Subject: Chillers for our etch tools

Hello,

We build chip-making tools and need a water-cooled thermo-chiller to hold each tool's chamber wall at a set temperature around the clock. We expect to take 400 a year and aim at a works cost of about €7,000 each, tooling included.

The tool gives off 3.5 kW. It needs 15 L/min at 0.25 MPa or more, but its channels stand no more than 0.5 MPa. Set points run from 15 to 35 °C, held within 0.2 °C. Warming from 20 to 35 °C may take 15 minutes. The coolant is deionised water and must not touch copper or brass. When the pump stops, up to 12 L runs back from the tool, and none of it may spill.

Each chiller stands in a bay 430 mm wide, 1,100 mm deep and 1,050 mm high, handles and rear fittings included but not our hoses. Neighbours stand close on both sides, so no air may enter or leave there. Two people must be able to roll it in; please stay under 190 kg dry. Our floor bracket takes two M8 studs at the front, 134 mm apart and 89 mm above the floor.

At the rear we connect Rc 3/4 coolant hoses, Rc 1/2 facility water hoses, and 25-way and 9-way D-sub plugs. Facility water comes at 10 to 25 °C, up to 0.8 MPa and 20 L/min. We pay for it by volume, so take only what the load needs. Power is three-phase, 200 V, 50 Hz, from a 30 A branch.

A leak of up to 12 L must stay inside the machine and raise an alarm. The supply must be lockable at off. After an emergency stop or a power cut, nothing may restart until someone resets it at the machine.

Regards,
Facilities engineering

## Design

**What the water has to do**

At 15 L/min, 3.5 kW warms the water by 3500 / (0.25 × 4186) = 3.3 K. The hard figure is the 0.2 °C. With 15 L in the tank, switching 3.5 kW on or off moves the temperature by 3500 / (15 × 4186) = 0.056 K/s, so the whole 0.4 K band is crossed in 7 s. A compressor can't be switched that fast.

It therefore runs steadily. One needle valve feeds liquid to the evaporator, a second admits hot gas at part load, and an electric heater trims the result. Solid-state relays switch the heater.

Warm-up sizes that heater. The tank's 15 L, the tool's 12 L and about 25 kg of steel count as 30 L of water. At 3 kW, not counting the pump's heat, 15 K takes 30 × 4186 × 15 / 3000 = 628 s, or 10.5 minutes. At 2 kW it would take nearly 16, which is too long. Three 1 kW elements in delta load the phases evenly.

**One behind the other**

Stacking the tank over the compressor would save floor. But the compressor's pipe stub ends 476 mm above the floor, and the tank with its pump and motor is 635 mm tall. Together they need 1,111 mm, over the 1,050 allowed.

So the compressor and condenser stand low in front, with the electrical box on a shelf above them, and the tank stands behind. The cabinet is 380 × 870 × 950 mm. A fan in the box's roof draws air through ten front slots, and 28 rear slots let it out. Two cheeks, a roof strip and foam close the gaps round the box's mouth. The side panels have no vents.

**A tank with room for the tool's water**

The tank is 2 mm stainless steel 304, measuring 276 × 396 mm inside. An overflow pipe opens 299 mm above its floor. That gives 32.7 L, or about 30 L with the evaporator and pump inside. A fill of 15 L plus 12 L from the tool stays below the pipe.

The plate evaporator could hang outside, but it would then need its own foam and space. Inside, the tank's 20 mm foam serves both. The price is that the lid belongs to the sealed refrigerant circuit, so the tank is cleaned through the pump's 136 mm opening.

**A heater that can't fire dry**

Cooled water enters an 84.9 mm bore casing near the bottom, rises past the elements and spills through twelve 12 mm holes. A 4 mm hole drains the casing when the pump stops. A float then falls and cuts the heater's contactor.

An overfilled tank must not fool that float. It weighs 8 g, displaces 10.9 cm³ and rests at z 566.5, so it lifts at about z 585. The tank's overflow is at z 575. A temperature limiter with manual reset, its bulb tied to one element, is the second guard.

**Four small impellers**

A 90 mm impeller at 2,850 rpm has a tip speed of 13.4 m/s, and ρu² is 0.18 MPa. Taking 0.46 of that per stage, four stages give about 0.33 MPa. Three would give 0.25, with nothing left for pipes and meter. Against a shut outlet, at 0.6, four reach 0.43 MPa; five would reach 0.54 and overload the tool.

A single impeller would need twice the diameter. Disc friction grows with the fifth power, so it would lose 2⁵ / 4 = 8 times as much as the four.

The pump hangs in the tank with its motor above the lid, so what passes its bush runs back into the tank. The thrust, estimated at 400 N, hangs on an M6 stud in the motor's shaft: 400 N / 15.2 mm² at the thread relief is 26 MPa.

**Spending facility water only on heat**

Not counting the pump's heat, the condenser rejects 3.5 kW plus up to 2.2 kW from the compressor. At 15 L/min the facility water warms by 5700 / (0.25 × 4186) = 5.4 K. A fixed restrictor set for 25 °C water would waste it at 10 °C. A bellows valve driven by condensing pressure opens only as far as needed, and uses no electricity.

**Base, frame and covers**

The base is folded from 2.5 mm steel, closed by two welded end walls, and is itself the drip pan. It holds about 17 L to the rim, or 14 L to the lowest screw holes. A leak sensor lies on its floor. The anchor studs are welded to the front wall, with a 6 × 35 mm bar behind them.

Two welded side frames stand in the base and carry the shelves. The six covers are 1.2 mm sheet. They have some 2.3 m² of surface, so using the frame's 2.5 mm sheet would add about 24 kg and take the machine past 190 kg. Two swivel and two fixed castors, rated at 120 kg each, carry about 50 kg apiece with the tank full.

The side covers and the lower front one hang outside the base, so a jet's water would run down them past its rim. A folded lip, glued inside each in an unbroken bead, reaches 14 mm inward. The base's wall ends 2.5 mm behind the side covers and 7.3 mm behind the front one, so the lips drip inside it. They stop at the posts, which shield the covers' edges.

A jet from the pump's outlet pipe could also leave through the rear slots. A splash plate stands 24 mm inside them, from 21 mm below the slots to 3 mm above, and no straight line leads past it from that pipe to a slot. Its open top and bottom leave the air about 130 cm², twice the front slots' 64.

One way out is still open. The rear panel comes off over the fill neck, so its opening there reaches 44 mm above the neck. A jet from the pump's outlet fitting can pass over the tank's lid and under the splash plate, and leave through it.

**Stopping it and keeping it stopped**

The front handle turns the main breaker. At off, a bolt in the grip enters the panel, and a padlock keeps it there. The emergency button cuts the coils of all three contactors and drops a self-holding relay. The box's fan is fed from behind that relay too, because on the plain 24 V it would start again by itself. Only the reset key, on its own wire, pulls the relay in again, so neither releasing the button nor returning mains restarts compressor, pump, heater or fan.

**Making 400 a year at the price**

Dozens of different steel sheet pieces are laser-cut, and folded where needed. Press dies for them would have to be paid off by only 400 machines a year, so the cost aim rules them out. Holes and threads sit where a flat blank and a plain bend allow.

- Tank, coolant pipes and most of the pump are stainless, TIG-welded where they stay joined, and passivated.
- Impellers and stage casings, 1,600 of each a year, are investment-cast, because their curved vanes would take long milling. Seats and hubs carry stock for turning.
- Brass refrigerant headers and the water valve's body are milled from bar, with straight holes only.
- Handle, handle plate, pulls and fill cap are moulded, with draft. The key caps are printed in PA12.

Compressor, exchangers, motor, inverter, switchgear, sensors, needle valves and castors are bought.

**Order of assembly**

The base is welded, tried with water and painted, and the deck is bolted in. Compressor, accumulator and condenser follow, with most of their lines brazed while nothing stands round them. Then come the side frames, shelves and tank, and the lid with evaporator and casing. The upper lines are brazed before the lid's foam slides in from the sides. Heater, pump and port plates follow, then the electrical box, wired on the bench. Covers go on last.

**Check against the brief**

- Bay: met. Width is 387 mm over screw heads and at most 411 mm over the front wheels, turned outward, of 430; depth is 998 mm from handle to fill cap, of 1,100; height 950 mm, of 1,050. The sides have no vents.
- Dry mass: met, 171 kg of 190. Rolling it in with two people is to be tried.
- Running around the clock: not shown. The lives of the pump's shaft seal, bush and bearings must be worked out.
- Cooling 3.5 kW: sized for 4 kW; to be tested, since the pump's heat comes on top. Its motor's 0.75 kW could make 4.25 kW; if the pump takes over 0.5 kW at the shaft, a larger compressor is needed.
- 15 to 35 °C, within 0.2 °C: to be tested.
- Warm-up: 10.5 minutes calculated; to be tested.
- Flow and pressure: 0.33 MPa running and 0.43 shut, calculated; to be tested.
- Run-back of 12 L: met, 27 L against about 30.
- No copper or brass in the coolant: met; the evaporator is nickel-brazed.
- Facility water: to be tested. The valve is drawn for water at 0.3 MPa, and more opens it earlier, so its setting for your 0.8 must be calculated before release.
- Power: met, about 22 A of 30 with everything on: compressor 8.5, heater 8.7, inverter 4.3 and control under 1.
- Hoses, plugs and anchor studs: met, with Rc 3/4 and Rc 1/2, 25 and 9 ways, and two M8 studs 134 mm apart, 89 mm up.
- Leak of 12 L: met for water that drips, about 14 L; the covers' lips and the rear slots' splash plate, which lead a jet's water into the base, are to be tested with a jet. Missed for a jet from the pump's outlet fitting through the opening round the fill neck: before release the lid's rear edge needs an upright strip in front of that opening, which the model still lacks, to be tested with the same jet. A full tank holds about twice that, so the alarm must be answered. That the leak sensor raises it is to be tested.
- Lock-out: met; a padlock through the handle keeps its bolt in the panel at off.
- Restart: to be tested. The circuit holds off compressor, pump, heater and fan, but not the controller, whose program must keep the needle valves still until the reset. How warm the box gets without the fan after a stop is to be tested too. The controller has to wake by itself to watch for leaks: is that acceptable to you?
- Works cost: not costed; parts, labour and tooling have yet to be priced against the €7,000. Laser-cut sheet, few moulds and bought units serve it.

Two weak spots remain. The discharge pipe's loop is estimated to sway at 64 and 77 Hz. That clears the compressor's 48 Hz and its double, 97, but would not suit 60 Hz mains. The pump's bush leaves 0.145 mm round the shaft, so the pump's seats are cut in one set-up after welding, in line within 0.03 mm.

design.py (build123d, millimetres) builds the pieces and their assembly, and ends with product, the parts list, where each made piece names the folder of its shop programs. Its other words: bodies: what moves as one, the first standing still; joins: how the copies of a body hold; joints: a tree, each at 0 in the pose drawn; stops: copies that meet at the end of a range; loops: pins that close a linkage; rolls: how it runs on the floor; springs: their two ends; order: each copy with the way it comes from, and how far; show: about six seconds of the product at work; along: threaded on before the wire is fixed; carries: the load of its use; yearly: how many are made in a year; spec: the ratings, loads, sizes and flows of such a product; drives: what moves each axis; tools: tool points with their payload; harnesses: wires and cables with their ends, holds and runs, cut to length; tolerances: datums, sizes and fits that matter, by piece. Part 1 of 8:

FILE: design.py
"""Water-cooled process thermo-chiller, 4 kW. x across, y from the control face rearward, z up from the floor."""

import math

from build123d import *


X, Y, Z = Vector(1, 0, 0), Vector(0, 1, 0), Vector(0, 0, 1)
CUT, SIDES = Mode.SUBTRACT, (-1, 1)

# Threads, as diameter and pitch: ISO 228 and ISO 7-1 pipe threads, ISO 261 metric
G18, G14, G38, G12, G34 = (9.73, 0.907), (13.16, 1.337), (16.66, 1.337), (20.96, 1.814), (26.44, 1.814)
M2_5, M3, M4, M6, M8, M10, M12 = (2.5, 0.45), (3, 0.5), (4, 0.7), (6, 1), (8, 1.25), (10, 1.5), (12, 1.75)
M16, M20, M22, M24, M25, M30, M32, M33, M36, M50 = ((d, 1.5) for d in (16, 20, 22, 24, 25, 30, 32, 33, 36, 50))
M10_FINE, UNC_4_40 = (10, 1), (2.84, 0.635)
CLEAR_M4, CLEAR_M6, LARGE_WASHER, THICK_WASHER = 4.5, 6.6, (24, 8.4, 2), (21, 8.4, 4)
TOOTHED_WASHER, COVER_WASHER = (11, 6.4, 0.7), (8, 4.3, 0.5)  # DIN 6797 A, for M6 and M4
CLINCH_D, CLINCH_H, CLINCH_HOLE, CLINCH_SHANK = 11, 4, 8.7, 0.9  # self-clinching nut M6
DRILL_POINT, LEAD_IN, DRAFT = 140, 0.5, 1
# Sealing rings, as outside, bore and thickness: bonded seals for water, DIN 7603 copper rings for refrigerant
BONDED_G12, BONDED_G14, BONDED_M10 = (28.6, 21.5, 2.5), (20.6, 13.7, 2), (16, 10.7, 1.5)
COPPER_M24, COPPER_G14, COPPER_G18 = (29, 24.3, 2), (18, 13.4, 1.5), (14, 10.2, 1)

# Covers
WIDTH, DEPTH, HEIGHT = 380, 870, 950
SKIN, GAP, CORNER_GAP = 1.2, 0.3, 0.4  # sheet, and the gaps at seams and between flanges
RETURN, TOP_FLANGE = 29, 15
SEAM_Z, FRONT_Z, SIDE_Z = 543, 135, 123  # seam of the front panels; lower edges of front and sides
SIDE_TOP, SIDE_RETURN = 947.5, 12
SLOT_L, SLOT_W, SLOT_PITCH, SLOT_ROWS, SLOT_X, SLOT_Z = 162, 4, 8, 5, 86.5, 586.5
VENT_L, VENT_ROWS, VENT_X, VENT_Z = 140, 14, 78, 715  # air outlet in the rear panel
PULL_Y, PULL_Z, PULL_L, PULL_H, PULL_RIM, PULL_DEEP, PULL_RAMP = 456, 703, 104, 27, 1.5, 23, 30
BARB_L, BARB_ZS, PULL_ROOT = 30, (SKIN + 0.1, 4), 0.4
TOP_SCREW_YS, TOP_SCREW_Z = (78, 456, 834), 942.5
SIDE_SCREW_YS, LOW_SCREW_Z = (64, 456, 834), 129.5
FRONT_SCREW_X, FRONT_SCREW_Z = 120, 936
RETURN_SCREW_Y, RETURN_SCREW_Z = 15, 917
BASE_SCREW_X = 157.5
SEAM_SCREW_Y = 20
REAR_Z, REAR_SCREW_X, REAR_SCREW_ZS, STIFFENER_H = 139, 170, (150, 240, 640, 790, 895), 30
DRIP_LIP, DRIP_LIP_LS = (15, 14), (752, 316)  # height on the cover and reach; lengths at the sides and in front, between the posts
SPLASH_X, SPLASH_ZS, SPLASH_DEEP = 156, (640, 772), 25  # the plate inside the air outlet
COVER_PLAY, RETURN_LEAD = 0.5, 2  # the lower front panel's returns slide over base and rails with this play a side, and have cut corners

# Base and frame. The base is welded tight and is the drip pan: it holds 17 L
SHEET = 2.5
BASE_X, BASE_YS, BASE_Z, BASE_H = WIDTH / 2 - 2 * SKIN - GAP, (6, DEPTH), 75, 63
ANCHOR_X, ANCHOR_Z, ANCHOR_L = 67, 89, 16
ANCHOR_BAR = (6, 35)  # backs both studs
FRAME_PLAY = 2.5  # the side frames stand against the pan's front wall, and so far off its rear wall
POST_X, POST_YS = BASE_X - SHEET, (BASE_YS[0] + SHEET, BASE_YS[1] - SHEET - FRAME_PLAY)
SIDE_X, MID_Y, REAR_Y, FLOOR_Z = BASE_X + SKIN, sum(POST_YS) / 2, POST_YS[1] + SHEET, BASE_Z + SHEET
LOWER_X, UPPER_X = SIDE_X + COVER_PLAY, SIDE_X + GAP
POST_TOP, POST_SIDE, POST_END, POST_HEEL = 930, 50, 24, 40
SOLE, SOLE_T, SOLE_ARM, SOLE_SLOT, POST_BOLT, POST_BOLT_PITCH = (50, 32), 5, (9, 54), (7, 10), 15, 20  # the plate under each post
RAIL_ZS, RAIL_H, TANK_RAIL_H, LEDGE, LEDGE_L = (249, 536.5, 902.5), 45, 90, 25, 750
LEDGE_X, LEDGE_HOLES, LEDGE_LAP = 172, (-350, -190, 0, 190, 350), 12
FRONT_RAIL_X, FRONT_RAIL_H, FRONT_RAIL_SCREW_Y = 158, 41, 72
CROSS_RAIL_Y, TIE_SLOT, TIE_SLOT_PITCH = 390, (3, 7), 10
CROSSINGS = {"rear": -125, "pump": 25, "mains": 118}  # where cables are tied under the cross rail
SHELF_X, SHELF_LIP, TANK_SHELF_YS, BOX_SHELF_YS = 180, 18, (394, 814), (12, 281)
TANK_SHELF_Z, BOX_SHELF_Z = RAIL_ZS[0] + 2 * SHEET, RAIL_ZS[1] + 2 * SHEET
DECK_X, DECK_YS, DECK_Z, BEARER_W, BEARER_H = 178, (42, 390), 95, 40, 16
DECK_LIP, DECK_BOSS = 14, 16  # its flanges end clear of the pan's floor
DECK_BOSSES = [(-10, 58), (110, 58), (-110, 120), (-160, 150), (-160, 374), (160, 374)]  # beside the compressor's front feet and the condenser, and in the rear corners
DECK_BAR, DECK_BAR_Y, DECK_BAR_XS = (310, 20, DECK_Z - SHEET - FLOOR_Z), 260, (-140, -15, 115)  # spans the floor under the rear feet; water passes its ends
PAD_W, PAD_YS, PAD_T = 52, ((-67, 50), (-50, 57)), 8  # pads over the front and the rear castors
POST_Z = FLOOR_Z + PAD_T + SOLE_T
PAN_DRAIN, PAN_WAY, PAN_SOCKET, PAN_LOBE, LEAK_SENSOR = (40, FLOOR_Z + 7), 15, (24, 14), 36, (-100, 800)  # the drain reaches down to the floor

# Castors: two swivel in front, two fixed behind
CASTOR_X, CASTOR_YS, CASTOR_TRAIL = 156, (78, 808), 23
WHEEL_D, WHEEL_W, AXLE_D, FORK_T, JOGGLE, JOGGLE_ZS = 50, 28, 6, 2.5, 4, (40, 45)
CASTOR_PLATE, CASTOR_BOLTS, RACE_D, CROWN_Z = (46, 76), (32, 62), 42, 67

# Keypad; its parts are placed from its middle
KEYPAD, KEYPAD_SIZE, FILM = (-95, 828.5), (104, 132), 0.5
DISPLAY_V, WINDOW, PANE = 37.5, (64, 25), 1.5
LCD_SIZE, LCD_HOLES, LCD_BEZEL = (87, 60), (82, 55), (72, 39.5, 7.6)  # 16 x 4 module
LAMP, LAMPS = (32, 7), [(-31.5, -1.5 - 13 * k) for k in range(3)]
WIDE_KEY, WIDE_KEYS = (35, 10), [(u, v) for u in (-30, 9) for v in (-45, -58.5)]
RUN_KEY, RUN_KEYS = (14, 8), [(40.5, -9), (40.5, -30.5)]
CURSOR_KEY, CURSOR_KEYS = (14, 23), [(40.5, -52)]
KEYS = ((WIDE_KEY, WIDE_KEYS), (RUN_KEY, RUN_KEYS), (CURSOR_KEY, CURSOR_KEYS))
KEY_SPOTS = WIDE_KEYS + RUN_KEYS + CURSOR_KEYS
START_KEY, RESET_KEY = 5, 6  # their numbers
PCB, KEY_POST, SWITCH_H, KEY_TRAVEL = 1.6, 8, 5, 0.25
KEY_PLAY = 0.5  # between a cap's brim and the panel, so that no tolerance holds a switch down
KEY_BOARD, KEY_BOARD_V, KEY_BOARD_HOLES = (117, 74), -32, (110, 64)

# Breaker handle, emergency button, gauge
CONTROL_X, HANDLE_Z, STOP_Z = 109, 766, 660
PLATE_W, PLATE_T, PLATE_SCREWS, DIAL_D, DIAL_Z = 104, 4, 78, 76, 3.2
HUB_D, GRIP_H, GRIP_OUT, GRIP_ROOT, GRIP_TIP = 52, 14, 45, (-35, 31), (-32, 26)
SPIGOT_D, SQUARE, SQUARE_R, COLLAR_D, COLLAR_L, STOP_PIN_R, HANDLE_TURN = 16, 8, 1, 32, 12, 19, 90
STOP_PIN_D, STOP_PIN_WALL = 8, 1.8
CATCH_Y, CATCH, CATCH_SCREW, CATCH_PIN, CATCH_PLAY, CATCH_SLOT = 137, (24, 30, 32), (20, 18), (3, 24), 3, (28, 14)  # the panel's interlock
LOOP, LOOP_AT, HANDLE_WALL, MOULD_R, HUB_ZS = (38, 20), (-2, 27), 3, 1.2, (DIAL_Z + 0.2, DIAL_Z + 3.2)
LOCK_T, THUMB_X, THUMB_ZS, NOTCH_X = 2.5, 31, (18, 28), 21
LOCK_TRAVEL, LOCK_PLAY, BOLT_XS, BAR_END, BAR_ZS = 10, 0.2, (17.2, 22.2), -27.5, (37.2, 40.7)
LOCK_SPRING, LOCK_SPRING_AT = (3.5, 0.4, 24, 32), (19.9, -1, 11.5)  # outside, wire, coils and free length; its seat, under the bolt's leg
LOCK_PIN, LOCK_PIN_Z, LOCK_GUIDE_TOP = (2, 6), 37.5, 35  # the pin that it pushes on, and the end of the leg's right guide
LOCK_SPRING_L = LOCK_PIN_Z - LOCK_PIN[0] / 2 - LOCK_SPRING_AT[2]
GRIP_ROOF, NOTCH_ZS = GRIP_H / 2 - HANDLE_WALL, (THUMB_ZS[0] - LOCK_TRAVEL, THUMB_ZS[1])
GUARD_D, GUARD_OUT, GUARD_HOLE, GUARD_FLOOR = 67, 32, 80, 2.5
BUTTON_D, BUTTON_OUT, BUTTON_TRAVEL, BUTTON_HOLE = 40, 30, 5, 22.3  # hole to IEC 60947-5-1
GAUGE, GAUGE_D, GAUGE_VIEW, GAUGE_OUT = (-133, 499), 60, 46, 2
GAUGE_DEEP, GAUGE_SCREWS = 44, 42

# Rear connections
GLAND, GLAND_D, GLAND_OUT = (135, 902), 50, 37.5
PORT_Z, SUPPLY_X, PORT_SHOULDER, PORT_NOSE = 814, -120, 15, 16
PORT_PLATE_ZS = ((140, RAIL_ZS[0] - SHEET), (775, 945))
PLATE_SCREW_ZS, PLATE_SCREW_ROOM = (170, 220, 810, 920), 11  # the port plates' own screws, and the rear panel's notches for their heads
BRACE_X, BRACE_Y, BRACE_BOLT = 100, 796, (80, 805)  # the lower plate's flange, which braces the tank shelf sideways
PORT_FLAT = 2.5  # two flats, cut so deep into its thread, keep each port from turning in its plate
DSUBS = {25: ((50, 830), 47), 9: ((120, 830), 25)}  # IEC 60807-3: place and screw pitch
DSUB_GRID, DSUB_H, DSUB_ZS, DSUB_SLANT, DSUB_T = (2.77, 2.84), 7.9, (-8, 7), 10, 0.5  # contacts and shell
DSUB_BACK, DSUB_PLAY = (5.7, 10.7), 0.7  # the rear shell is so much shorter than the screw pitch, and so high; its opening is larger by the play
JACK_POST, JACK_THREADS = (4.75, 5.8), (6, 4.5)  # flats and height of the posts that a plug's screws lock in; their outside and inside threads

# Tubes, as diameter, wall and bend radius
PIPE, SUCTION, LIQUID, CAPILLARY = (19.05, 1.2, 38), (15.88, 1, 32), (9.52, 0.8, 24), (3, 0.8, 6)
SOCKET, PLAY = 8, 0.1  # depth and play of brazed and welded sockets
FITTING_L, FITTING_STOP, PORT_DEEP, PIPE_WAY = 32, 14, 13, 16
SLEEVE_WALLS, FOAM_TAPE = {PIPE: 6, SUCTION: 9, LIQUID: 9}, 3  # foam on the cold lines, and tape on their short stubs
CLIP_W, CLIP_BAND, CLIP_WALL, CLIP_LEGS, CLIP_REACH = 15, 0.6, 2, 1.25, 12  # P-clips; the screw stands so far from the tube
PIPE_HANGER_Y, PIPE_HANGER_W, CLIP_PITCH, LINER_SQUEEZE = 520, 60, 30, 0.03

# Tank
TANK_X, TANK_YS, TANK_H, TANK_T, FOAM = 140, (420, 820), 320, 2, 20
RIM_W, RIM_T, LID_GASKET, GASKET, FLANGE_T, LID_FOAM = 20, 6, 3, 2, 8, 10
LID_SPONGE, SPONGE, SPACER = 4.5, 3, (10, 6.4)  # the gaskets are closed-cell EPDM sponge, squeezed by a third down to a steel spacer at each bolt
SPACER_HOLE = SPACER[0] - 0.4  # the gasket keeps hold of its spacers
LID_T, PUMP_T = 8, 12  # lid and pump plate keep the hanging pump's sway faster than it turns
LID_FOAM_STEP, LID_FOAM_NOTCH = 755, (-5, 21)  # where the seam of the lid's foam steps across, and its notch for the limiter
TANK_Y, TANK_L, TANK_Z = sum(TANK_YS) / 2, TANK_YS[1] - TANK_YS[0], TANK_SHELF_Z + FOAM
RIM_Z = TANK_Z + TANK_H
LID_Z = RIM_Z + RIM_T + LID_GASKET
LID_TOP = LID_Z + LID_T
FLANGE_Z = LID_TOP + GASKET
FLANGE_TOP, PUMP_TOP = FLANGE_Z + FLANGE_T, FLANGE_Z + PUMP_T
BOSS_D, FOOT_D, FOOT_X, FOOT_YS = 20, 20, TANK_X - 15, (465, 775)  # the feet stand close under the side walls
BOLTED_XS = (-90, FOOT_X)  # on the left the bolts have feet of their own, where a socket spanner passes the water pipes
TANK_FEET = [(x, y) for x in (-FOOT_X, *BOLTED_XS) for y in FOOT_YS]
RIB_T, RIB_H, RIB_YS = 5, 15, (565, 675)  # flat bars that keep the floor from drumming at the pump's speed
FILL, FILL_TUBE, FILL_BEND_Y, FILL_RISE, FILL_ANGLE, FILL_SOCKET = (40, 560), (33, 2.5, 50), 895, 60, 45, (42, 18)
DOUBLER_T, FILL_FLANGE, DRAIN_PAD = 6, 60, (70, 50)  # they spread a hand's force on neck and valve over the thin wall
CAP_D, CAP_WALL, CAP_CORNER, CAP_DEEP, CAP_FLUTES, FILL_THREAD = 39.5, 2.5, 0.8, 15, 20, 18
NECK_RUBBER, NECK_SEAL = 2.5, 2  # the cap's seal, free and squeezed
DRAIN, DRAIN_D, DRAIN_BORE, DRAIN_L, DRAIN_THREAD = (100, 288), 18, 10, 66, 16
BALL_VALVE_L, BALL_VALVE_DEEP = 44, 10.5
LEVEL, LEVEL_BOLTS, LEVEL_SIZE, LEVEL_BOSS = (-20, 450), 254, (35, 286, 22), 25  # it reads from 6 to 29 L
STANDPIPE, STANDPIPE_ZS = (-90, 720), (225, 575)  # vents the tank, and spills what is over 30 L into the pan
TANK_FLOAT, TANK_STEM, CASING_STEM, FLOAT_D, FLOAT_TRAVEL = (112, 605), 250, 45, 25, 12  # the casing's float lifts only above the tank's overflow

# Plate exchangers
EX_W, EX_PORTS, EX_END, EX_PITCH, EX_STUB, EX_WALL, EX_STUDS = 76, 42, 16, 2.4, 20, 2, 100
COND_L, COND_PLATES, COND_Y, COND_Z = 310, 30, 62, 309
EVAP_L, EVAP_PLATES, EVAP_Y, EVAP_Z = 206, 40, 440, 386
REF_X = -88  # the plane of both exchangers' refrigerant ports
WATER_X, RETURN_X = REF_X - EX_PORTS, REF_X + EX_PORTS
COND_FACE = COND_Y + COND_PLATES * EX_PITCH + 6 + EX_STUB
EVAP_FACE = EVAP_Y + EVAP_PLATES * EX_PITCH + 6 + EX_STUB
COND_ZS = [COND_Z + s * (COND_L / 2 - EX_END) for s in SIDES]
EVAP_ZS = [EVAP_Z + s * (EVAP_L / 2 - EX_END) for s in SIDES]
SUCTION_Y, INJECT_Y, TRANSFER_Y, RETURN_Y = 612, 652, 622, 780  # where the evaporator's pipes turn
WATER_DROP_Y, WATER_OUT_Z = 345, 222

# Heater
HEATER, CASING_D, CASING_T, CASING_Z = (65, 505), 88.9, 2, 280
OVERFLOW_D, OVERFLOW_Z, OVERFLOWS, WEEP_D, WEEP_Z = 12, 593, 12, 4, 288
HEATER_FLANGE, HEATER_PCD, HEATER_HOLE = 130, 110, 76
ELEMENT_D, ELEMENT_BORE, ELEMENT_SPAN, ELEMENT_L, HEATER_CAP, EARTH_TAB_R = 8, 6.8, 26, 315, (84, 70, 60, 1), 15
ELEMENT_ZS, LINK_W, LINK_T, CAP_GROMMET = (8, 12, 15, 22), 10, 1, (8, 21.5)  # tops of sheath, bead, nut and pin; the grommet's hole and radius
BULB_D, BULB_ZS, BULB_TIE, BULB_TIE_ZS = 4, (470, 550), (4.6, 0.3), (480, 535)  # the limiter's bulb is tied to a sheath, where that falls dry first
BULB_TUBE, BULB_GLAND_R, BULB_ARCH, BULB_GROOVE = (1.5, 0.5, 4), 17, (30, 13), (3, 2.5)  # its tube leaves the cap in a groove of the flange
LIMITER, LIMITER_SIZE, LIMITER_TABS, LIMITER_PLATE = (85, 29), (34, 36, 26), (14, 8), (30, 3)  # its switch stands so far before and above the flange's middle

# Pump: four stages of 90 at 2850 rpm give about 0.33 MPa
PUMP, PUMP_PLATE, PUMP_PCD, PUMP_HOLE = (45, 720), 175, 156, 136
COLUMN_D, COLUMN_T, RISER_R = 60.3, 3, 50
COLUMN_BORE = COLUMN_D - 2 * COLUMN_T
STAGES, STAGE_H, STAGE_D, STAGE_BORE, STAGE_Z, REGISTER = 4, 20, 110, 104, 302, 2
IMPELLER_D, IMPELLER_HUB, EYE_D, VANES, VANE_GAP, GUIDE_ZS = 90, 22, 40, 6, 0.5, (10, 11.5)
HEAD_D, HEAD_H, TIE_PCD, INLET_T, BUSH_D, BUSH_L = 132, 30, 119, 8, 22, 15
HEAD_ROOF, BUSH_RING, BUSH_RING_Z = 12, (22.7, 19.2, 1), HEAD_H - BUSH_L - 1.2  # snap ring SB 22 under the bush
HEAD_Z = STAGE_Z + STAGES * STAGE_H
HEAD_STOCK, RING_STOCK, BUSH_PLAY, RISER_HOLE = 0.3, 2, 0.35, 26  # what is cut after welding; the bush's bore over the shaft; the plate's hole, which clears the riser's fillet
STRAINER_W, STRAINER_H, STRAINER_SLOT, STRAINER_ROWS = 64, 12, (24, 2), 13
COLUMN_L = FLANGE_Z - HEAD_Z - HEAD_H
COLUMN_HOLE, COLUMN_HOLE_ZS, LANTERN_WINDOW, LANTERN_DRIP = 10, (15, COLUMN_L - 30), (20, 24), (5, 7)  # the lantern's: diameter and height
SHROUD_ZS, STAGE_ROOF, SHAFT_PLAY, CAST_STOCK = (5, 7), 4, 0.04, 0.8
SHIM = (18, 12, 1)  # DIN 988 rings under the shaft's shoulder, picked from 0.2 to 1.8 by a depth gauge on the head's face, set the vane gap
SHAFT_D, SHAFT_END, SHAFT_FLAT, SHAFT_THREAD, SHAFT_STACK = 16, 12, 5, 17, STAGES * STAGE_H + SHIM[2] - 1
SHAFT_Z = HEAD_Z + VANE_GAP + SHIM[2]
COUPLING_D, COUPLING_ZS, PIN_D, PIN_L, PIN_Z, SEAL_D, SEAL_L, SEAL_LEDGE = 35, (590, 667), 5, 30, 604, 52, 7, 44
COUPLING_SET = 2  # it slides so far either way on the motor's shaft, to meet the pin's hole
SHAFT_GAP, SHAFT_STUD = 4, 16  # the shaft's stud is screwed into the motor's shaft, to the nearest half turn, and pinned
BACK_VANE, BACK_VANE_H = (29, 2.5), 1.5
OUTLET_XS, OUTLET_W, OUTLET_H, OUTLET_AXIS = (-24, 16), 32, 34, 18
MANIFOLD_W, MANIFOLD_ZS, MANIFOLD_BORE, PORT_PILOT, SENSOR_YS, METER_L = 32, (-24, 21), 17, (22, 3), (770, 818), 65
M12_OUT, PROBE_H, SWITCH_TOP, LEAK_SENSOR_H, FLOAT_THREAD, COIL_LEADS = 52, 35, 42, 12, 10, (26, 36)  # where the sensors' and valves' leads start

# Pump motor, IEC 60072 frame 80 B14
MOTOR_Z, MOTOR_P, MOTOR_BOLTS, MOTOR_N, MOTOR_T = 672, 120, 100, 80, 3  # flange and spigot
MOTOR_D, MOTOR_E, MOTOR_F, MOTOR_KEY_R, MOTOR_TAP = 19, 40, 6, 12, 16  # shaft, key and DIN 332 centre hole M6
MOTOR_AC, MOTOR_LB, MOTOR_AD, MOTOR_BOX, MOTOR_BOX_Z, MOTOR_FINS = 156, 237, 124, 98, 102, (-175, -42)  # housing
MOTOR_RECESS, KEYWAY_R = MOTOR_T + 0.5, MOTOR_KEY_R + 0.3
COUPLING_L, COUPLING_STEP, COUPLING_PIN, COUPLING_SCREW = (z - COUPLING_ZS[0] for z in (COUPLING_ZS[1], MOTOR_Z - MOTOR_E - COUPLING_SET, PIN_Z, MOTOR_Z - MOTOR_E / 2))

# Compressor; heights from the underside of its feet
COMPRESSOR, COMP_D, COMP_WALL, COMP_ZS, COMP_FEET = (50, 165), 165, 3.5, (-7, 353), 190
MOUNT_D, MOUNT_H, MOUNT_NECK, MOUNT_L, MOUNT_STUD = 36, 20, 18, 27, 40
MOUNT_SLEEVE = (12, 9.4)  # the nut is tightened onto this, and leaves the rubber free
COMP_Z = DECK_Z + MOUNT_H
COMP_IN, COMP_OUT = (52, 361), (105, 255)  # stubs: behind the axis, and height
COMP_BOX, COMP_BOX_Z, LUG_W, LUG_HOLE = (70, 80, 35), 230, 36, 16  # terminal box and lifting lug
ORBIT, WRAP_T, WRAP_H, WRAP_HALVES, THRUST_Z, SCROLL_Z = 4, 3.9, 24, 6, 262, 272
CORE_ZS, ROTOR_D, JOURNAL_D, CRANK_PIN_D, RING_R = (90, 175), 80, 30, 20, 53

# Refrigerant lines
STAY_X, STAY_W, STAY_Z, ACC_FOAM = 159.5, 30, 225, (107, 9)  # the stays' faces, their clips' height, and the accumulator's foam
ACCUMULATOR, ACC_L, ACC_CAP, ACC_BEND, ACC_INLET, ACC_PLUG = (STAY_X - CLIP_WALL - ACC_FOAM[0] / 2, 335), 220, 20, 26, 24, (-22, 8)
ACC_DROP, ACC_MOUTH, OIL_HOLE, ACC_STUD = 239, 88, 1.5, 12  # its U tube, and the stud that it stands on
ACC_STUB, STUB_COUPLING = 45, (18, 18)  # copper stubs, brazed in before it is coated, keep the torch from the paint; their couplings' diameter and length
ACC_THREAD, ACC_FLASH = ACC_STUD + 2, (10, 2)  # room for the stud's weld
ACC_TOP = DECK_Z + ACC_L + 2 * ACC_CAP
STUB_TOP, STUB_GAP = ACC_TOP + ACC_STUB, STUB_COUPLING[1] - 2 * SOCKET
HEADER_XS, HEADER_Z, HEADER_W, HEADER_ZS, CAPILLARY_SOCKET = (-115, -5), 520, 30, (-12.5, 17.5), 6
HEADER_Y = BOX_SHELF_YS[1] + SHEET + HEADER_W / 2
STAND_ZS, STAND_CLIP_Z, STAND_SCREW_XS, STAND_SCREW_ZS = (524, 696), 684, (-71, -37), (530.5, 551)  # holds the header and both valves' risers
GAS_X, SENSOR_X, PILOT_X, GAUGE_TAP_X = -20, -54, -98, -71  # ports along the header
THERMISTOR_ZS = (-16, 20)  # its tip, and where its lead starts
LOOP_X, LOOP_Y, LOOP_ZS, SUCTION_TOP = 35, 360, (230, 440), 518  # the discharge loop sways at 64 and 77 Hz, between the compressor's 48 and its double
SWING_X, SWING_YS, SWING_ZS = 160, (228, 130), (340, 455)  # the intake's loop, which lets the compressor rock on its mounts, sways at 120 Hz
DRIER_Y, DRIER_Z, DRIER_D, DRIER_L = 350, 252, 45, 120
GLASS_L, GLASS_D, GLASS_ZS = 119, 27, (-9, 17)  # sight glass: its length, and its body across the line
EEV_Z, EEV_STUB, EEV_STROKE, TEE = 745, 35, 3, 28
SUCTION_Z, SUCTION_BLOCK = 665, ((-18, 18), (-22, 14), (-18, 18))

# Water regulating valve; heights from the pipe's axis
VALVE_W, VALVE_L, VALVE_ZS, NIPPLE_L = 36, 76, (-33, 22), 8
UNION_L, UNION_NUT_ZS, UNION_CONE = 33, (12, 15, 30), (18, 15, 30)  # BS 5200 swivel union: the valve is held upright while its nut is tightened
VALVE_Y = COND_FACE + UNION_L + NIPPLE_L + 2 * BONDED_G12[2] + VALVE_L / 2
PILOT_DROP = (CLIP_WALL + CAPILLARY[0] / 2 - STAY_X, VALVE_Y - 35)  # where its capillary comes down
STEM_D, STEM_ZS, STEM_RINGS, VALVE_LIFT = 8, (-47, 34), (-16.5, 18.5), 3
STEM_THREAD, STEM_PLAY, FOOT_THREAD, FLANGE_THREAD = 7, 0.06, 9, 8
SEAT_D, SEAT_BORE, SEAT_ZS, SEAT_WASHER, HOUSING_ZS = 18, 14, (0, 4), 1.5, (14, 93)
SPRING_D, SPRING_WIRE, SPRING_COILS, SPRING_FREE, SPRING_ZS = 19, 3, 6, 42.5, (35, 71)  # as drawn it opens at 10 to 11.5 bar, with water at 3 bar
SETTING_L, SETTING_HEAD, SETTING_TURNS, SPRING_PILOT = 16, (10, 16), (-540, 1260), 12.5  # 7.5 to 18 bar
CIRCLIP_D, CIRCLIP_T, CIRCLIP_Z = 25.2, 1.2, SPRING_ZS[1] + SETTING_L - SETTING_TURNS[0] / 360 * M24[1]  # DIN 472
BELLOWS_DS, BELLOWS_ZS, CUP_D, CUP_BORE, CUP_Z, PILOT_Z = (18, 12), (-59, -37), 34, 24, -69, -61
CUP_FLOOR, CUP_TOP, HOUSING_SHOULDER, PLATE_SOCKET = CUP_Z + 4, BELLOWS_ZS[1] + 1.5, VALVE_ZS[1] + COPPER_M24[2], STEM_ZS[1] - SPRING_ZS[0] + 4
HOUSING_FLATS, HOUSING_DEEP, HOUSING_THREAD, HOUSING_VENT = 32, 65, 28, (3, 31)

# Electrical box
BOX_X, BOX_YS, BOX_TOP = 155, (32, 275), 900
BOX_SCREW_X, BOX_SCREW_YS = 115, (55, 135)
PANEL_X, PANEL_ZS, PANEL_T, PANEL_POST = 148, (552, 890), 2, 12  # mounting plate
PANEL_Y = BOX_YS[1] - PANEL_POST - PANEL_T
PANEL_NOTCH = (128, 30)  # half its width, and its depth: the cables come in here
BREAKER, OPERATOR, BREAKER_HOLES, CAM = (75, 130, 70), (70, 76, 36), (25, 90), (26, 20)
INVERTER, INVERTER_SIZE, INVERTER_BODY, INVERTER_HOLES = (-110, 780), (72, 143, 138), 118, (60, 131)
UPPER_RAIL, LOWER_RAIL, DUCT = (-1.5, 795, 144), (6, 615, 265), (-1.75, 690, 137.5)  # x, z, length; the duct ends short of the inverter's air
DUCT_W, DUCT_H, DUCT_LID, DUCT_PITCH, DUCT_SLOT = 25, 80, 1.2, 12.5, 5
DUCT_GAPS = {1: (1, 2, 4, 5, 7, 9, 10), -1: (0, 1, 3, 4, 6, 10)}  # fingers snapped out of its upper and lower wall
# Rail devices: width, height, depth, height of the nose, depth of the shoulders, and rows of wire entries, as poles, pitch and depth
SUPPLY_UNIT, CONTACTOR = (40, 125, 113, 100, 100, [(3, 7.5, 72)]), (45, 85, 97, 51, 68, [(3, 15, 38), (3, 15, 47), (2, 8, 68)])
BREAKER_2P, BREAKER_3P = ((17.8 * poles, 85, 68, 45, 44, [(poles, 17.8, 24), (poles, 17.8, 35)]) for poles in (2, 3))
OVERLOAD, PHASE_RELAY = (45, 85, 72, 45, 50, [(3, 14, 24), (3, 14, 35)]), (17.5, 80, 73, 45, 62, [(3, 5.2, 50), (2, 5.2, 62)])
TERMINAL, END_STOP, TERMINALS = (6.2, 48, 42, 33, 31.5, [(1, 6.2, 24)]), (6, 45, 30, 30, 20, []), 9
EARTH_TERMINALS = (4, 8, 9)  # their metal feet grip the rail
BREAKER_ROW, INVERTER_ROWS, ENTRY_DEEP = (3, 25, 49), {"mains": (3, 7.5, 55, -17), "motor": (4, 7.5, 66, 15), "control": (4, 5, 115, -15)}, 6
RELAYS, RELAY_SIZE, RELAY_HOLES, RELAY_ROW = [(-88, 105), (-36, 105)], (45, 60, 26), 47.6, (2, 28, 14)
CONTROLLER, CONTROLLER_SIZE, CONTROLLER_HOLES, CONTROLLER_POST = (92, 635), (100, 160), (90, 150), 6
FAN_Y, FAN_S, FAN_T, FAN_P, FAN_BORE, FAN_HUB, FAN_FLANGE, GUARD_WIRE = 115, 120, 38, 105, 116, 54, 5, 1.6
STOP_DEEP, STOP_ENTRIES = 45, (10.4, 26)
STOP_LEAF, STOP_ARM, STOP_SCREWS = (47, 45, 25), (250, 38, 13), (240, 26)  # its bracket: the leaf from the button's middle; the arm's length, half height and flanges
CHEEK_X, CHEEK_Y, CHEEK_ZS, CHEEK_HOLE = 184, 45, (545, 904.5), 5.5  # angles that tie the box's sides to the front posts, and shut the gaps there
CHEEK_SCREW_Y, CHEEK_SCREW_ZS, PANEL_SEAL_W = 37.5, (600, 860), 8
ROOF_STRIP_W, ROOF_SCREW_X, FAN_ROOM = 18, 40, 3  # the strip between box and front rail, and that rail's gap round the fan

# What holds the wiring. Glands: thread, width across flats, and the cable that they grip
LOAD_GLAND, MOTOR_GLAND, MAINS_GLAND = (M20, 24, 9.6), (M20, 24, 8.5), (M25, 29, 13.4)
GLAND_L, GLAND_THREAD, GLAND_SEAL, GLAND_PLAY, GLAND_BOSS, JACKET_IN = 24, 10, 10, 0.5, 26, 4
JUNCTION_WALL, JUNCTION_R, JUNCTION_TAP = 2, 6, 8  # terminal boxes of motor and compressor
POLE_BLOCK, POLE_PITCH, POLE_Z, POLE_DROP = (44, 18, 22), 10, 14, 55  # their terminals: height of the entries, and the middle's drop from the gland
ENTRY_Z, ENTRY_XS, FLOOR_GLAND = 875, (20, 52, CONTROL_X), (15, 80)  # pump, heater and mains; compressor
GROMMET_D, BOX_GROMMETS = 25, [(-134, 592), (-134, 630), (-110, 880)]  # x and z in the rear wall
MOUNT_S, TAB, TAB_H, PANEL_TAB = (19, 4.5), (0.8, 6.3), 11, (85, 865)  # tie mounts and IEC 61210 tabs

# The boards' sockets: what each one serves, and the nets on its pins in turn. SAFE is the 24 V behind the emergency stop and its latch relay
SOCKETS = {
    "J1": {"supply": ["VIN", "GND"]},
    "J2": {"coil 1": ["SAFE", "MAINS_ON"], "coil 2": ["PRESSURE_OK", "COMPRESSOR_ON"], "coil 3": ["HEATER_OK", "HEATER_ON"]},
    "J3": {"expansion": ["+12V", "EA", "EB", "EC", "ED"], "hot gas": ["+12V", "GA", "GB", "GC", "GD"], "switch": ["SAFE", "PRESSURE_OK"],
           "discharge": ["SENSORS", "DISCHARGE"], "suction": ["SENSORS", "SUCTION"], "overheat": ["OVERHEAT", "GND"], "superheat": ["SUPERHEAT", "GND"]},
    "J4": {"float": ["SENSORS", "LEVEL_OK"], "guard": ["SAFE", "HEATER_OK"], "leak": ["SENSORS", "GND", "DRY"]},
    "J5": {"delivery": ["SENSORS", "DELIVERY"], "flow": ["SENSORS", "GND", "FLOW"], "probe 1": ["PT1A", "PT1B", "PT1C"], "probe 2": ["PT2A", "PT2B", "PT2C"], "screens": ["GND"]},
    "J6": {"serial": ["RS485_A", "RS485_B", "GND"], "screen": ["GND"],
           "contacts": ["START_A", "START_K", "RUN_C", "RUN_NO", "RUN_NC", "ALARM_C", "ALARM_NO", "ALARM_NC", "EMO1", "EMO2"]},
    "J7": {"stop": ["+24V", "STOP_OK", "EMO1", "EMO2"], "spare": ["", ""], "relay 1": ["HEATER_OK", "HEAT"], "relay 2": ["HEATER_OK", "HEAT"]},
    "J8": {"keypad": ["+5V", "SDA", "GND", "SCL", "KEY", "REARM"]},
    "J9": {"fan": ["SAFE", "FAN"]},
    "J10": {"inverter": ["GND", "PUMP_ON", "SPEED", "PUMP_OK"]},
}
LCD_PINS = {1: "GND", 2: "+5V", 3: "V0", 4: "RS", 5: "GND", 6: "E", 11: "D4", 12: "D5", 13: "D6", 14: "D7", 15: "LIGHT", 16: "GND"}  # HD44780, four bits wide
LCD_PADS, LCD_PITCH = (-35.5, 27.5), 2.54  # pin 1
NETS = {ref: sum(uses.values(), []) for ref, uses in SOCKETS.items()}
REAR_SOCKETS, TOP_SOCKETS = {"J1": 697, "J2": 682, "J3": BOX_GROMMETS[1][1], "J4": BOX_GROMMETS[0][1]}, {"J5": 105, "J6": 75}  # z and y on the controller's edges
PIN_PITCH, PEG_D, PEG_BACK, PEG_INSET = 3, 3, 4.6, 2.14  # angled Micro-Fit sockets: their pegs, from the mouth and from the end pins


# ---------------------------------------------------------------- places


def at(point, axis=Z, across=None):
    """A place whose z lies along axis."""
    return Location(Plane(point, x_dir=across or (Y if abs(axis.X) > 0.9 else X), z_dir=axis))


def front(x, z, y=0):
    return at((x, y, z), -Y, X)


def rear(x, z, y):
    return at((x, y, z), Y, -X)


def inward(side, x, z, y=MID_Y):
    return at((side * x, y, z), -side * X, -side * Y)


def corners(place, size, z=0):
    return [place * Pos(u * size[0] / 2, v * size[1] / 2, z) for u in SIDES for v in SIDES]


def grown(size, by):
    return size[0] + by, size[1] + by


def circle(place, d, count, start=0):
    return [place * Rot(0, 0, start + 360 * k / count) * Pos(d / 2, 0, 0) for k in range(count)]


def lifted(places, z):
    return [place * Pos(0, 0, z) for place in places]


def behind(places, grip):
    """The far ends of screws, where their nuts or posts sit."""
    return [place * at((0, 0, -grip), -Z) for place in places]


def on_rail(rail, devices):
    """Each device's place in a closed row."""
    left = rail[0] - sum(d[0] for d in devices) / 2
    return [(d, front(left + sum(e[0] for e in devices[:k]) + d[0] / 2, rail[1], PANEL_Y - 2)) for k, d in enumerate(devices)]


BASE_AT, DECK_AT, LEAK_SENSOR_AT = Pos(0, 0, BASE_Z), at((0, 0, DECK_Z), -Z, -X), Pos(*LEAK_SENSOR, FLOOR_Z)
PAN_ENDS_AT, PAN_DRAIN_AT = [rear(0, BASE_Z, BASE_YS[0]), front(0, BASE_Z, BASE_YS[1])], rear(*PAN_DRAIN, BASE_YS[1])
PADS_AT = [Pos(s * CASTOR_X, y, FLOOR_Z) for y in CASTOR_YS for s in SIDES]
LEFT_POSTS_AT = [rear(-POST_X, POST_Z, POST_YS[0]), front(POST_X, POST_Z, POST_YS[1])]
RIGHT_POSTS_AT = [rear(POST_X, POST_Z, POST_YS[0]), front(-POST_X, POST_Z, POST_YS[1])]
SOLES_AT = [place * front(0, 0) for place in LEFT_POSTS_AT] + [place * rear(0, 0, -SOLE_T) for place in RIGHT_POSTS_AT]
RAILS_AT = {s: [inward(s, BASE_X, z) for z in RAIL_ZS] for s in SIDES}
TANK_SHELF_AT, BOX_SHELF_AT, FRONT_RAIL_AT = (Pos(0, 0, z + SHEET) for z in RAIL_ZS)
BEARERS_AT, CROSS_RAIL_AT = [TANK_SHELF_AT * at(Y * y, -Z) for y in FOOT_YS], FRONT_RAIL_AT * Pos(0, CROSS_RAIL_Y)
PORT_PLATES_AT = [front(0, PORT_PLATE_ZS[0][0], REAR_Y), rear(0, PORT_PLATE_ZS[1][0], POST_YS[1])]
SWIVELS_AT, FIXED_AT = ([Pos(s * CASTOR_X, y, BASE_Z) for s in SIDES] for y in CASTOR_YS)
WHEELS_AT = [at((s * CASTOR_X, y, WHEEL_D / 2), X) for y in (CASTOR_YS[0] + CASTOR_TRAIL, CASTOR_YS[1]) for s in SIDES]

TOP_AT, UPPER_AT, LOWER_AT = at((0, 0, HEIGHT), -Z, -X), rear(0, SEAM_Z, 0), rear(0, FRONT_Z, 0)
REAR_AT = rear(0, REAR_Z, REAR_Y)
SIDES_AT = {s: inward(s, SIDE_X, SIDE_Z) for s in SIDES}
PULLS_AT = [inward(s, SIDE_X, PULL_Z, PULL_Y) for s in SIDES]
DRIP_LIP_Z = BASE_Z + BASE_H + TOP_FLANGE + DRIP_LIP[1]  # clears the rim when a side panel is lowered from under the top cover
SIDE_LIPS_AT, FRONT_LIP_AT = [inward(s, BASE_X, DRIP_LIP_Z) for s in SIDES], rear(0, DRIP_LIP_Z, SKIN)
SPLASH_AT = rear(0, SPLASH_ZS[0], REAR_Y - SPLASH_DEEP)

KEYPAD_AT, HANDLE_AT = front(*KEYPAD), front(CONTROL_X, HANDLE_Z)
LCD_AT = KEYPAD_AT * Pos(0, DISPLAY_V, -SKIN - KEY_POST - PCB)
KEY_BOARD_AT = KEYPAD_AT * Pos(0, KEY_BOARD_V, -SKIN - KEY_POST - PCB)
STOP_AT, STOP_BRACKET_AT = front(CONTROL_X, STOP_Z, SKIN + GAP), rear(CONTROL_X, STOP_Z, SKIN + GAP)
STOP_ARM_AT, CHEEKS_AT = inward(1, BOX_X - SKIN, STOP_Z, SKIN + GAP), rear(0, 0, BASE_YS[0])
ROOF_STRIP_AT = Pos(0, BOX_YS[0] + ROOF_STRIP_W / 2, BOX_TOP)
GAUGE_AT = front(*GAUGE, BASE_YS[0])
COLLAR_AT = HANDLE_AT * Pos(0, 0, -SKIN - GAP - COLLAR_L / 2)
CATCH_AT, CATCH_PIN_AT = rear(CONTROL_X, HANDLE_Z, CATCH_Y), at((CONTROL_X, CATCH_Y + SHEET + CATCH_PLAY + CATCH_PIN[0] / 2, HANDLE_Z), X)
LOCK_AT, LOCK_SEAT_AT = HANDLE_AT * front(0, 0, GRIP_ROOF - LOCK_PLAY), HANDLE_AT * Pos(LOCK_SPRING_AT)
LOCK_PIN_AT = LOCK_AT * Pos(LOCK_SPRING_AT[0], LOCK_PIN_Z)
KEEP_AT, KEEP = Pos(sum(BOLT_XS) / 2, GRIP_ROOF - LOCK_PLAY - LOCK_T / 2), grown((BOLT_XS[1] - BOLT_XS[0], LOCK_T), 5 * LOCK_PLAY)  # the bolt's way through hub, plate and panel

GLAND_AT = rear(*GLAND, REAR_Y)
DSUBS_AT = {pins: rear(*place, REAR_Y) for pins, (place, _) in DSUBS.items()}
FLUID_PORTS_AT = [rear(x, PORT_Z, POST_YS[1]) for x in (SUPPLY_X, RETURN_X)]
WATER_PORTS_AT = [rear(WATER_X, z, POST_YS[1]) for z in (COND_ZS[0], WATER_OUT_Z)]
PORT_Y = POST_YS[1] - PORT_SHOULDER

TANK_AT, RIM_AT, LID_AT = Pos(0, TANK_Y, TANK_Z), Pos(0, TANK_Y, RIM_Z), Pos(0, TANK_Y, LID_Z)
TANK_REAR_AT, RIBS_AT = rear(0, TANK_Z, TANK_YS[1]), [Pos(0, y, TANK_Z - RIB_H / 2) for y in RIB_YS]
FILL_AT, DRAIN_AT = rear(*FILL, TANK_YS[1]), rear(*DRAIN, TANK_YS[1])
DRAIN_PAD_AT = rear(DRAIN[0], TANK_Z + DRAIN_PAD[1] / 2, TANK_YS[1])
LEVEL_BOSSES_AT = [rear(LEVEL[0], LEVEL[1] + s * LEVEL_BOLTS / 2, TANK_YS[1]) for s in SIDES]
LEVEL_AT = rear(*LEVEL, TANK_YS[1] + LEVEL_BOSS)
DRAIN_VALVE_AT = DRAIN_AT * Pos(0, 0, DRAIN_L - BALL_VALVE_DEEP + BALL_VALVE_L / 2)
FILL_WAY = Y.rotate(Axis.X, FILL_ANGLE)
CAP_AT = at(Vector(FILL[0], FILL_BEND_Y, FILL[1]) + FILL_WAY * FILL_RISE, FILL_WAY)
COND_AT, EVAP_AT = rear(REF_X - EX_PORTS / 2, COND_Z, COND_Y), rear(REF_X + EX_PORTS / 2, EVAP_Z, EVAP_Y)
COND_BRACKET_AT = rear(REF_X - EX_PORTS / 2, DECK_Z, COND_Y - SHEET)
HANGER_AT = rear(REF_X + EX_PORTS / 2, LID_Z, EVAP_Y - TANK_T)
HEATER_AT, PUMP_AT, MOTOR_AT = Pos(*HEATER, FLANGE_Z), Pos(*PUMP, FLANGE_Z), at((*PUMP, MOTOR_Z), -Z)
ELEMENTS_AT = circle(HEATER_AT, ELEMENT_SPAN * math.sqrt(3), 3, 30)
HEATER_CAP_AT = Pos(*HEATER, FLANGE_TOP)
BULB_AT = Pos(HEATER[0] + (ELEMENT_SPAN - ELEMENT_D - BULB_D) / 2, ELEMENTS_AT[2].position.Y)
BULB_GLAND_AT, LIMITER_AT = HEATER_CAP_AT * Pos(0, -BULB_GLAND_R), HEATER_CAP_AT * at((LIMITER_SIZE[2] / 2, -LIMITER[0], LIMITER[1]), X)
LIMITER_TABS_AT = [LIMITER_AT * at((x, LIMITER_SIZE[1] / 2, -LIMITER_SIZE[2] / 2), Y) for x in (-LIMITER_TABS[0] / 2, LIMITER_TABS[0] / 2)]
LINKS_AT = circle(HEATER_CAP_AT * Pos(0, 0, ELEMENT_ZS[2]), ELEMENT_SPAN * math.sqrt(3), 3, 90)
CAP_GROMMET_AT = HEATER_CAP_AT * Pos(0, -CAP_GROMMET[1], HEATER_CAP[2])
FLOAT_SEATS_AT = [Pos(*TANK_FLOAT, LID_Z), HEATER_AT]
FLOAT_STEMS_AT = lifted(FLOAT_SEATS_AT, -BONDED_M10[2])
FLOATS_AT = [place * Pos(0, 0, -stem) for place, stem in zip(FLOAT_STEMS_AT, (TANK_STEM, CASING_STEM))]
STAGES_AT = [Pos(*PUMP, HEAD_Z - STAGE_H * (k + 1)) for k in range(STAGES)]
OUTLET_AT, COUPLING_AT = Pos(PUMP[0] - RISER_R, PUMP[1], PUMP_TOP), at((*PUMP, COUPLING_ZS[0]), Z, -Y)
MANIFOLDS_AT = [Pos(x, PORT_Y, PORT_Z) for x in (SUPPLY_X, RETURN_X)]
METER_SEAT_AT = at((SUPPLY_X, PUMP[1], PORT_Z + MANIFOLD_ZS[0]), -Z)
METER_AT = METER_SEAT_AT * Pos(0, 0, BONDED_G12[2])
METER_PLUG = at(Z * METER_L / 2, Y)

COMP_AT, VALVE_AT = Pos(*COMPRESSOR, COMP_Z), Pos(WATER_X, VALVE_Y, COND_ZS[0])
MOUNTS_AT = corners(Pos(*COMPRESSOR, DECK_Z), (COMP_FEET, COMP_FEET))
HEADER_AT, SUCTION_AT, TEE_AT = Pos(0, HEADER_Y, HEADER_Z), Pos(REF_X, SUCTION_Y, SUCTION_Z), Pos(REF_X, INJECT_Y, EEV_Z)
EEVS_AT = [Pos(REF_X, DRIER_Y, EEV_Z), Pos(GAS_X, HEADER_Y, EEV_Z)]
GLASS_AT, PLUG_SEAT_AT = at((REF_X, DRIER_Y, DRIER_Z + DRIER_L - SOCKET), Z, -X - Y), Pos(*ACCUMULATOR, ACC_TOP) * Pos(*ACC_PLUG)
STUBS_AT = [Pos(*ACCUMULATOR, STUB_TOP) * Pos(*spot) for spot in ((ACC_INLET, 0), (0, -ACC_BEND))]
FITTING_SEATS_AT = [
    VALVE_AT * at((0, VALVE_L / 2, 0), Y),
    at((WATER_X, COND_FACE, COND_ZS[1]), Y),
    OUTLET_AT * at((OUTLET_XS[0], 0, OUTLET_AXIS), -X),
    METER_AT * Pos(0, 0, METER_L),
    at((RETURN_X, RETURN_Y, PORT_Z + MANIFOLD_ZS[0]), -Z),
]

NIPPLE_SEATS_AT = [at((WATER_X, COND_FACE, COND_ZS[0]), Y), VALVE_AT * at((0, -VALVE_L / 2, 0), -Y)]
UNION_AT = NIPPLE_SEATS_AT[0] * Pos(0, 0, BONDED_G12[2])
GAS_SEATS_AT = [*(HEADER_AT * Pos(x, 0, HEADER_ZS[1]) for x in (REF_X, SENSOR_X)), SUCTION_AT * at((0, SUCTION_BLOCK[1][0], 0), -Y)]
WATER_SEATS_AT = [Pos(x, y, PORT_Z + MANIFOLD_ZS[1]) for x, y in ((SUPPLY_X, SENSOR_YS[0]), (SUPPLY_X, SENSOR_YS[1]), (RETURN_X, SENSOR_YS[1]))]
SERVICE_SEATS_AT = [HEADER_AT * at((HEADER_XS[0], 0, 0), -X), SUCTION_AT * at(X * SUCTION_BLOCK[0][0], -X)]  # both face the left panel
THERMISTOR_SEATS_AT = [HEADER_AT * at((GAUGE_TAP_X, HEADER_W / 2, 0), Y), SUCTION_AT * Pos(0, 0, SUCTION_BLOCK[2][1])]
FITTINGS_AT, SERVICE_AT, THERMISTORS_AT = lifted(FITTING_SEATS_AT, BONDED_G12[2]), lifted(SERVICE_SEATS_AT, COPPER_G18[2]), lifted(THERMISTOR_SEATS_AT, COPPER_G18[2])
SWITCH_AT, *TRANSMITTERS_AT = lifted(GAS_SEATS_AT, COPPER_G14[2]) + lifted(WATER_SEATS_AT[:1], BONDED_G14[2])
PROBES_AT = lifted(WATER_SEATS_AT[1:], BONDED_G14[2])
STAND_XS = (REF_X + LIQUID[0] / 2 + CLIP_WALL, GAS_X - LIQUID[0] / 2 - CLIP_WALL)
STAND_AT, PIPE_HANGER_AT = rear(0, 0, BOX_SHELF_YS[1]), at((WATER_X - PIPE[0] / 2 - CLIP_WALL, PIPE_HANGER_Y, RAIL_ZS[0]), -X, -Y)
RISER_CLIPS_AT = [at((STAND_XS[0], DRIER_Y, STAND_CLIP_Z), -X, -Y), at((STAND_XS[1], HEADER_Y, STAND_CLIP_Z), X, Y)]
PIPE_CLIPS_AT = [at((PIPE_HANGER_AT.position.X, PIPE_HANGER_Y + s * CLIP_PITCH / 2, z), X, -s * Z) for s, z in zip(SIDES, (COND_ZS[0], WATER_OUT_Z))]
STAY_CLIPS_AT = {CAPILLARY: at((-STAY_X, PILOT_DROP[1], STAY_Z), X, -Y), ACC_FOAM: at((STAY_X, ACCUMULATOR[1], STAY_Z), -X, Y)}

BOX_AT, PANEL_AT = front(0, BOX_SHELF_Z, BOX_YS[1]), front(0, sum(PANEL_ZS) / 2, PANEL_Y + PANEL_T)
BREAKER_AT, INVERTER_AT = front(CONTROL_X, HANDLE_Z, PANEL_Y), front(*INVERTER, PANEL_Y)
CAM_AT = BREAKER_AT * Pos(0, 0, BREAKER[2] + OPERATOR[2] - CAM[1])
CONTROLLER_AT = inward(-1, BOX_X - CONTROLLER_POST, CONTROLLER[1], CONTROLLER[0])
MOUTHS = {  # of the angled sockets, on the board
    **{ref: at((CONTROLLER_SIZE[0] / 2, z - CONTROLLER[1], 0), Z, -Y) for ref, z in REAR_SOCKETS.items()},
    **{ref: Pos(y - CONTROLLER[0], CONTROLLER_SIZE[1] / 2) for ref, y in TOP_SOCKETS.items()},
}
FAN_AT = at((0, FAN_Y, BOX_TOP - SKIN), -Z)
RELAYS_AT = [Pos(*place, BOX_SHELF_Z + SKIN) for place in RELAYS]
GROMMETS_AT = [front(*place, BOX_YS[1]) for place in BOX_GROMMETS]
DUCT_AT, MAINS_GLAND_AT = front(*DUCT[:2], PANEL_Y), rear(ENTRY_XS[2], ENTRY_Z, BOX_YS[1])
MOTOR_GLANDS_AT = [rear(ENTRY_XS[0], ENTRY_Z, BOX_YS[1]), Pos(PUMP[0], PUMP[1] - MOTOR_AD + 24, MOTOR_Z + MOTOR_BOX_Z + MOTOR_BOX / 2)]
LOAD_GLANDS_AT = [
    rear(ENTRY_XS[1], ENTRY_Z, BOX_YS[1]),
    HEATER_CAP_AT * Pos(0, 0, sum(HEATER_CAP[2:])),
    at((*FLOOR_GLAND, BOX_SHELF_Z - SHEET), -Z),
    COMP_AT * Pos(0, -(COMP_D + COMP_BOX[2]) / 2, COMP_BOX_Z + COMP_BOX[1] / 2),
]
GLAND_NUTS_AT = [behind([place], grip)[0] for place, grip in zip(MOTOR_GLANDS_AT[:1] + LOAD_GLANDS_AT, (SKIN, SKIN, HEATER_CAP[3], SHEET + SKIN))]
JUNCTIONS = {  # the middle of each terminal box's rim, its size, its depth and its gland
    "motor box": (front(PUMP[0], MOTOR_Z + MOTOR_BOX_Z, PUMP[1] - MOTOR_AD + JUNCTION_WALL), (MOTOR_BOX, MOTOR_BOX), MOTOR_AD / 2, MOTOR_GLANDS_AT[1]),
    "compressor box": (COMP_AT * front(0, COMP_BOX_Z, JUNCTION_WALL - COMP_D / 2 - COMP_BOX[2]), COMP_BOX[:2], COMP_BOX[2], LOAD_GLANDS_AT[3]),
}
POLES_AT = {key: gland * front(0, -POLE_DROP, POLE_Z) for key, (*_, gland) in JUNCTIONS.items()}
POLE_ENTRIES = [at(((k - 1.5) * POLE_PITCH, POLE_BLOCK[1] / 2, POLE_Z), Y) for k in range(4)]
TABS_AT = [HEATER_CAP_AT * Rot(0, 0, 150) * Pos(EARTH_TAB_R, 0), rear(*PANEL_TAB, SKIN)]
BOX_FLOOR, BOX_ROOF, BOX_WALL, LEDGE_MID = BOX_SHELF_Z + SKIN, BOX_TOP - SKIN, BOX_X - SKIN, BASE_X - (LEDGE + 2 * SHEET) / 2
RIM_MID, TOP_TIE_YS = TANK_X + RIM_W / 2, (520, 645, 770)
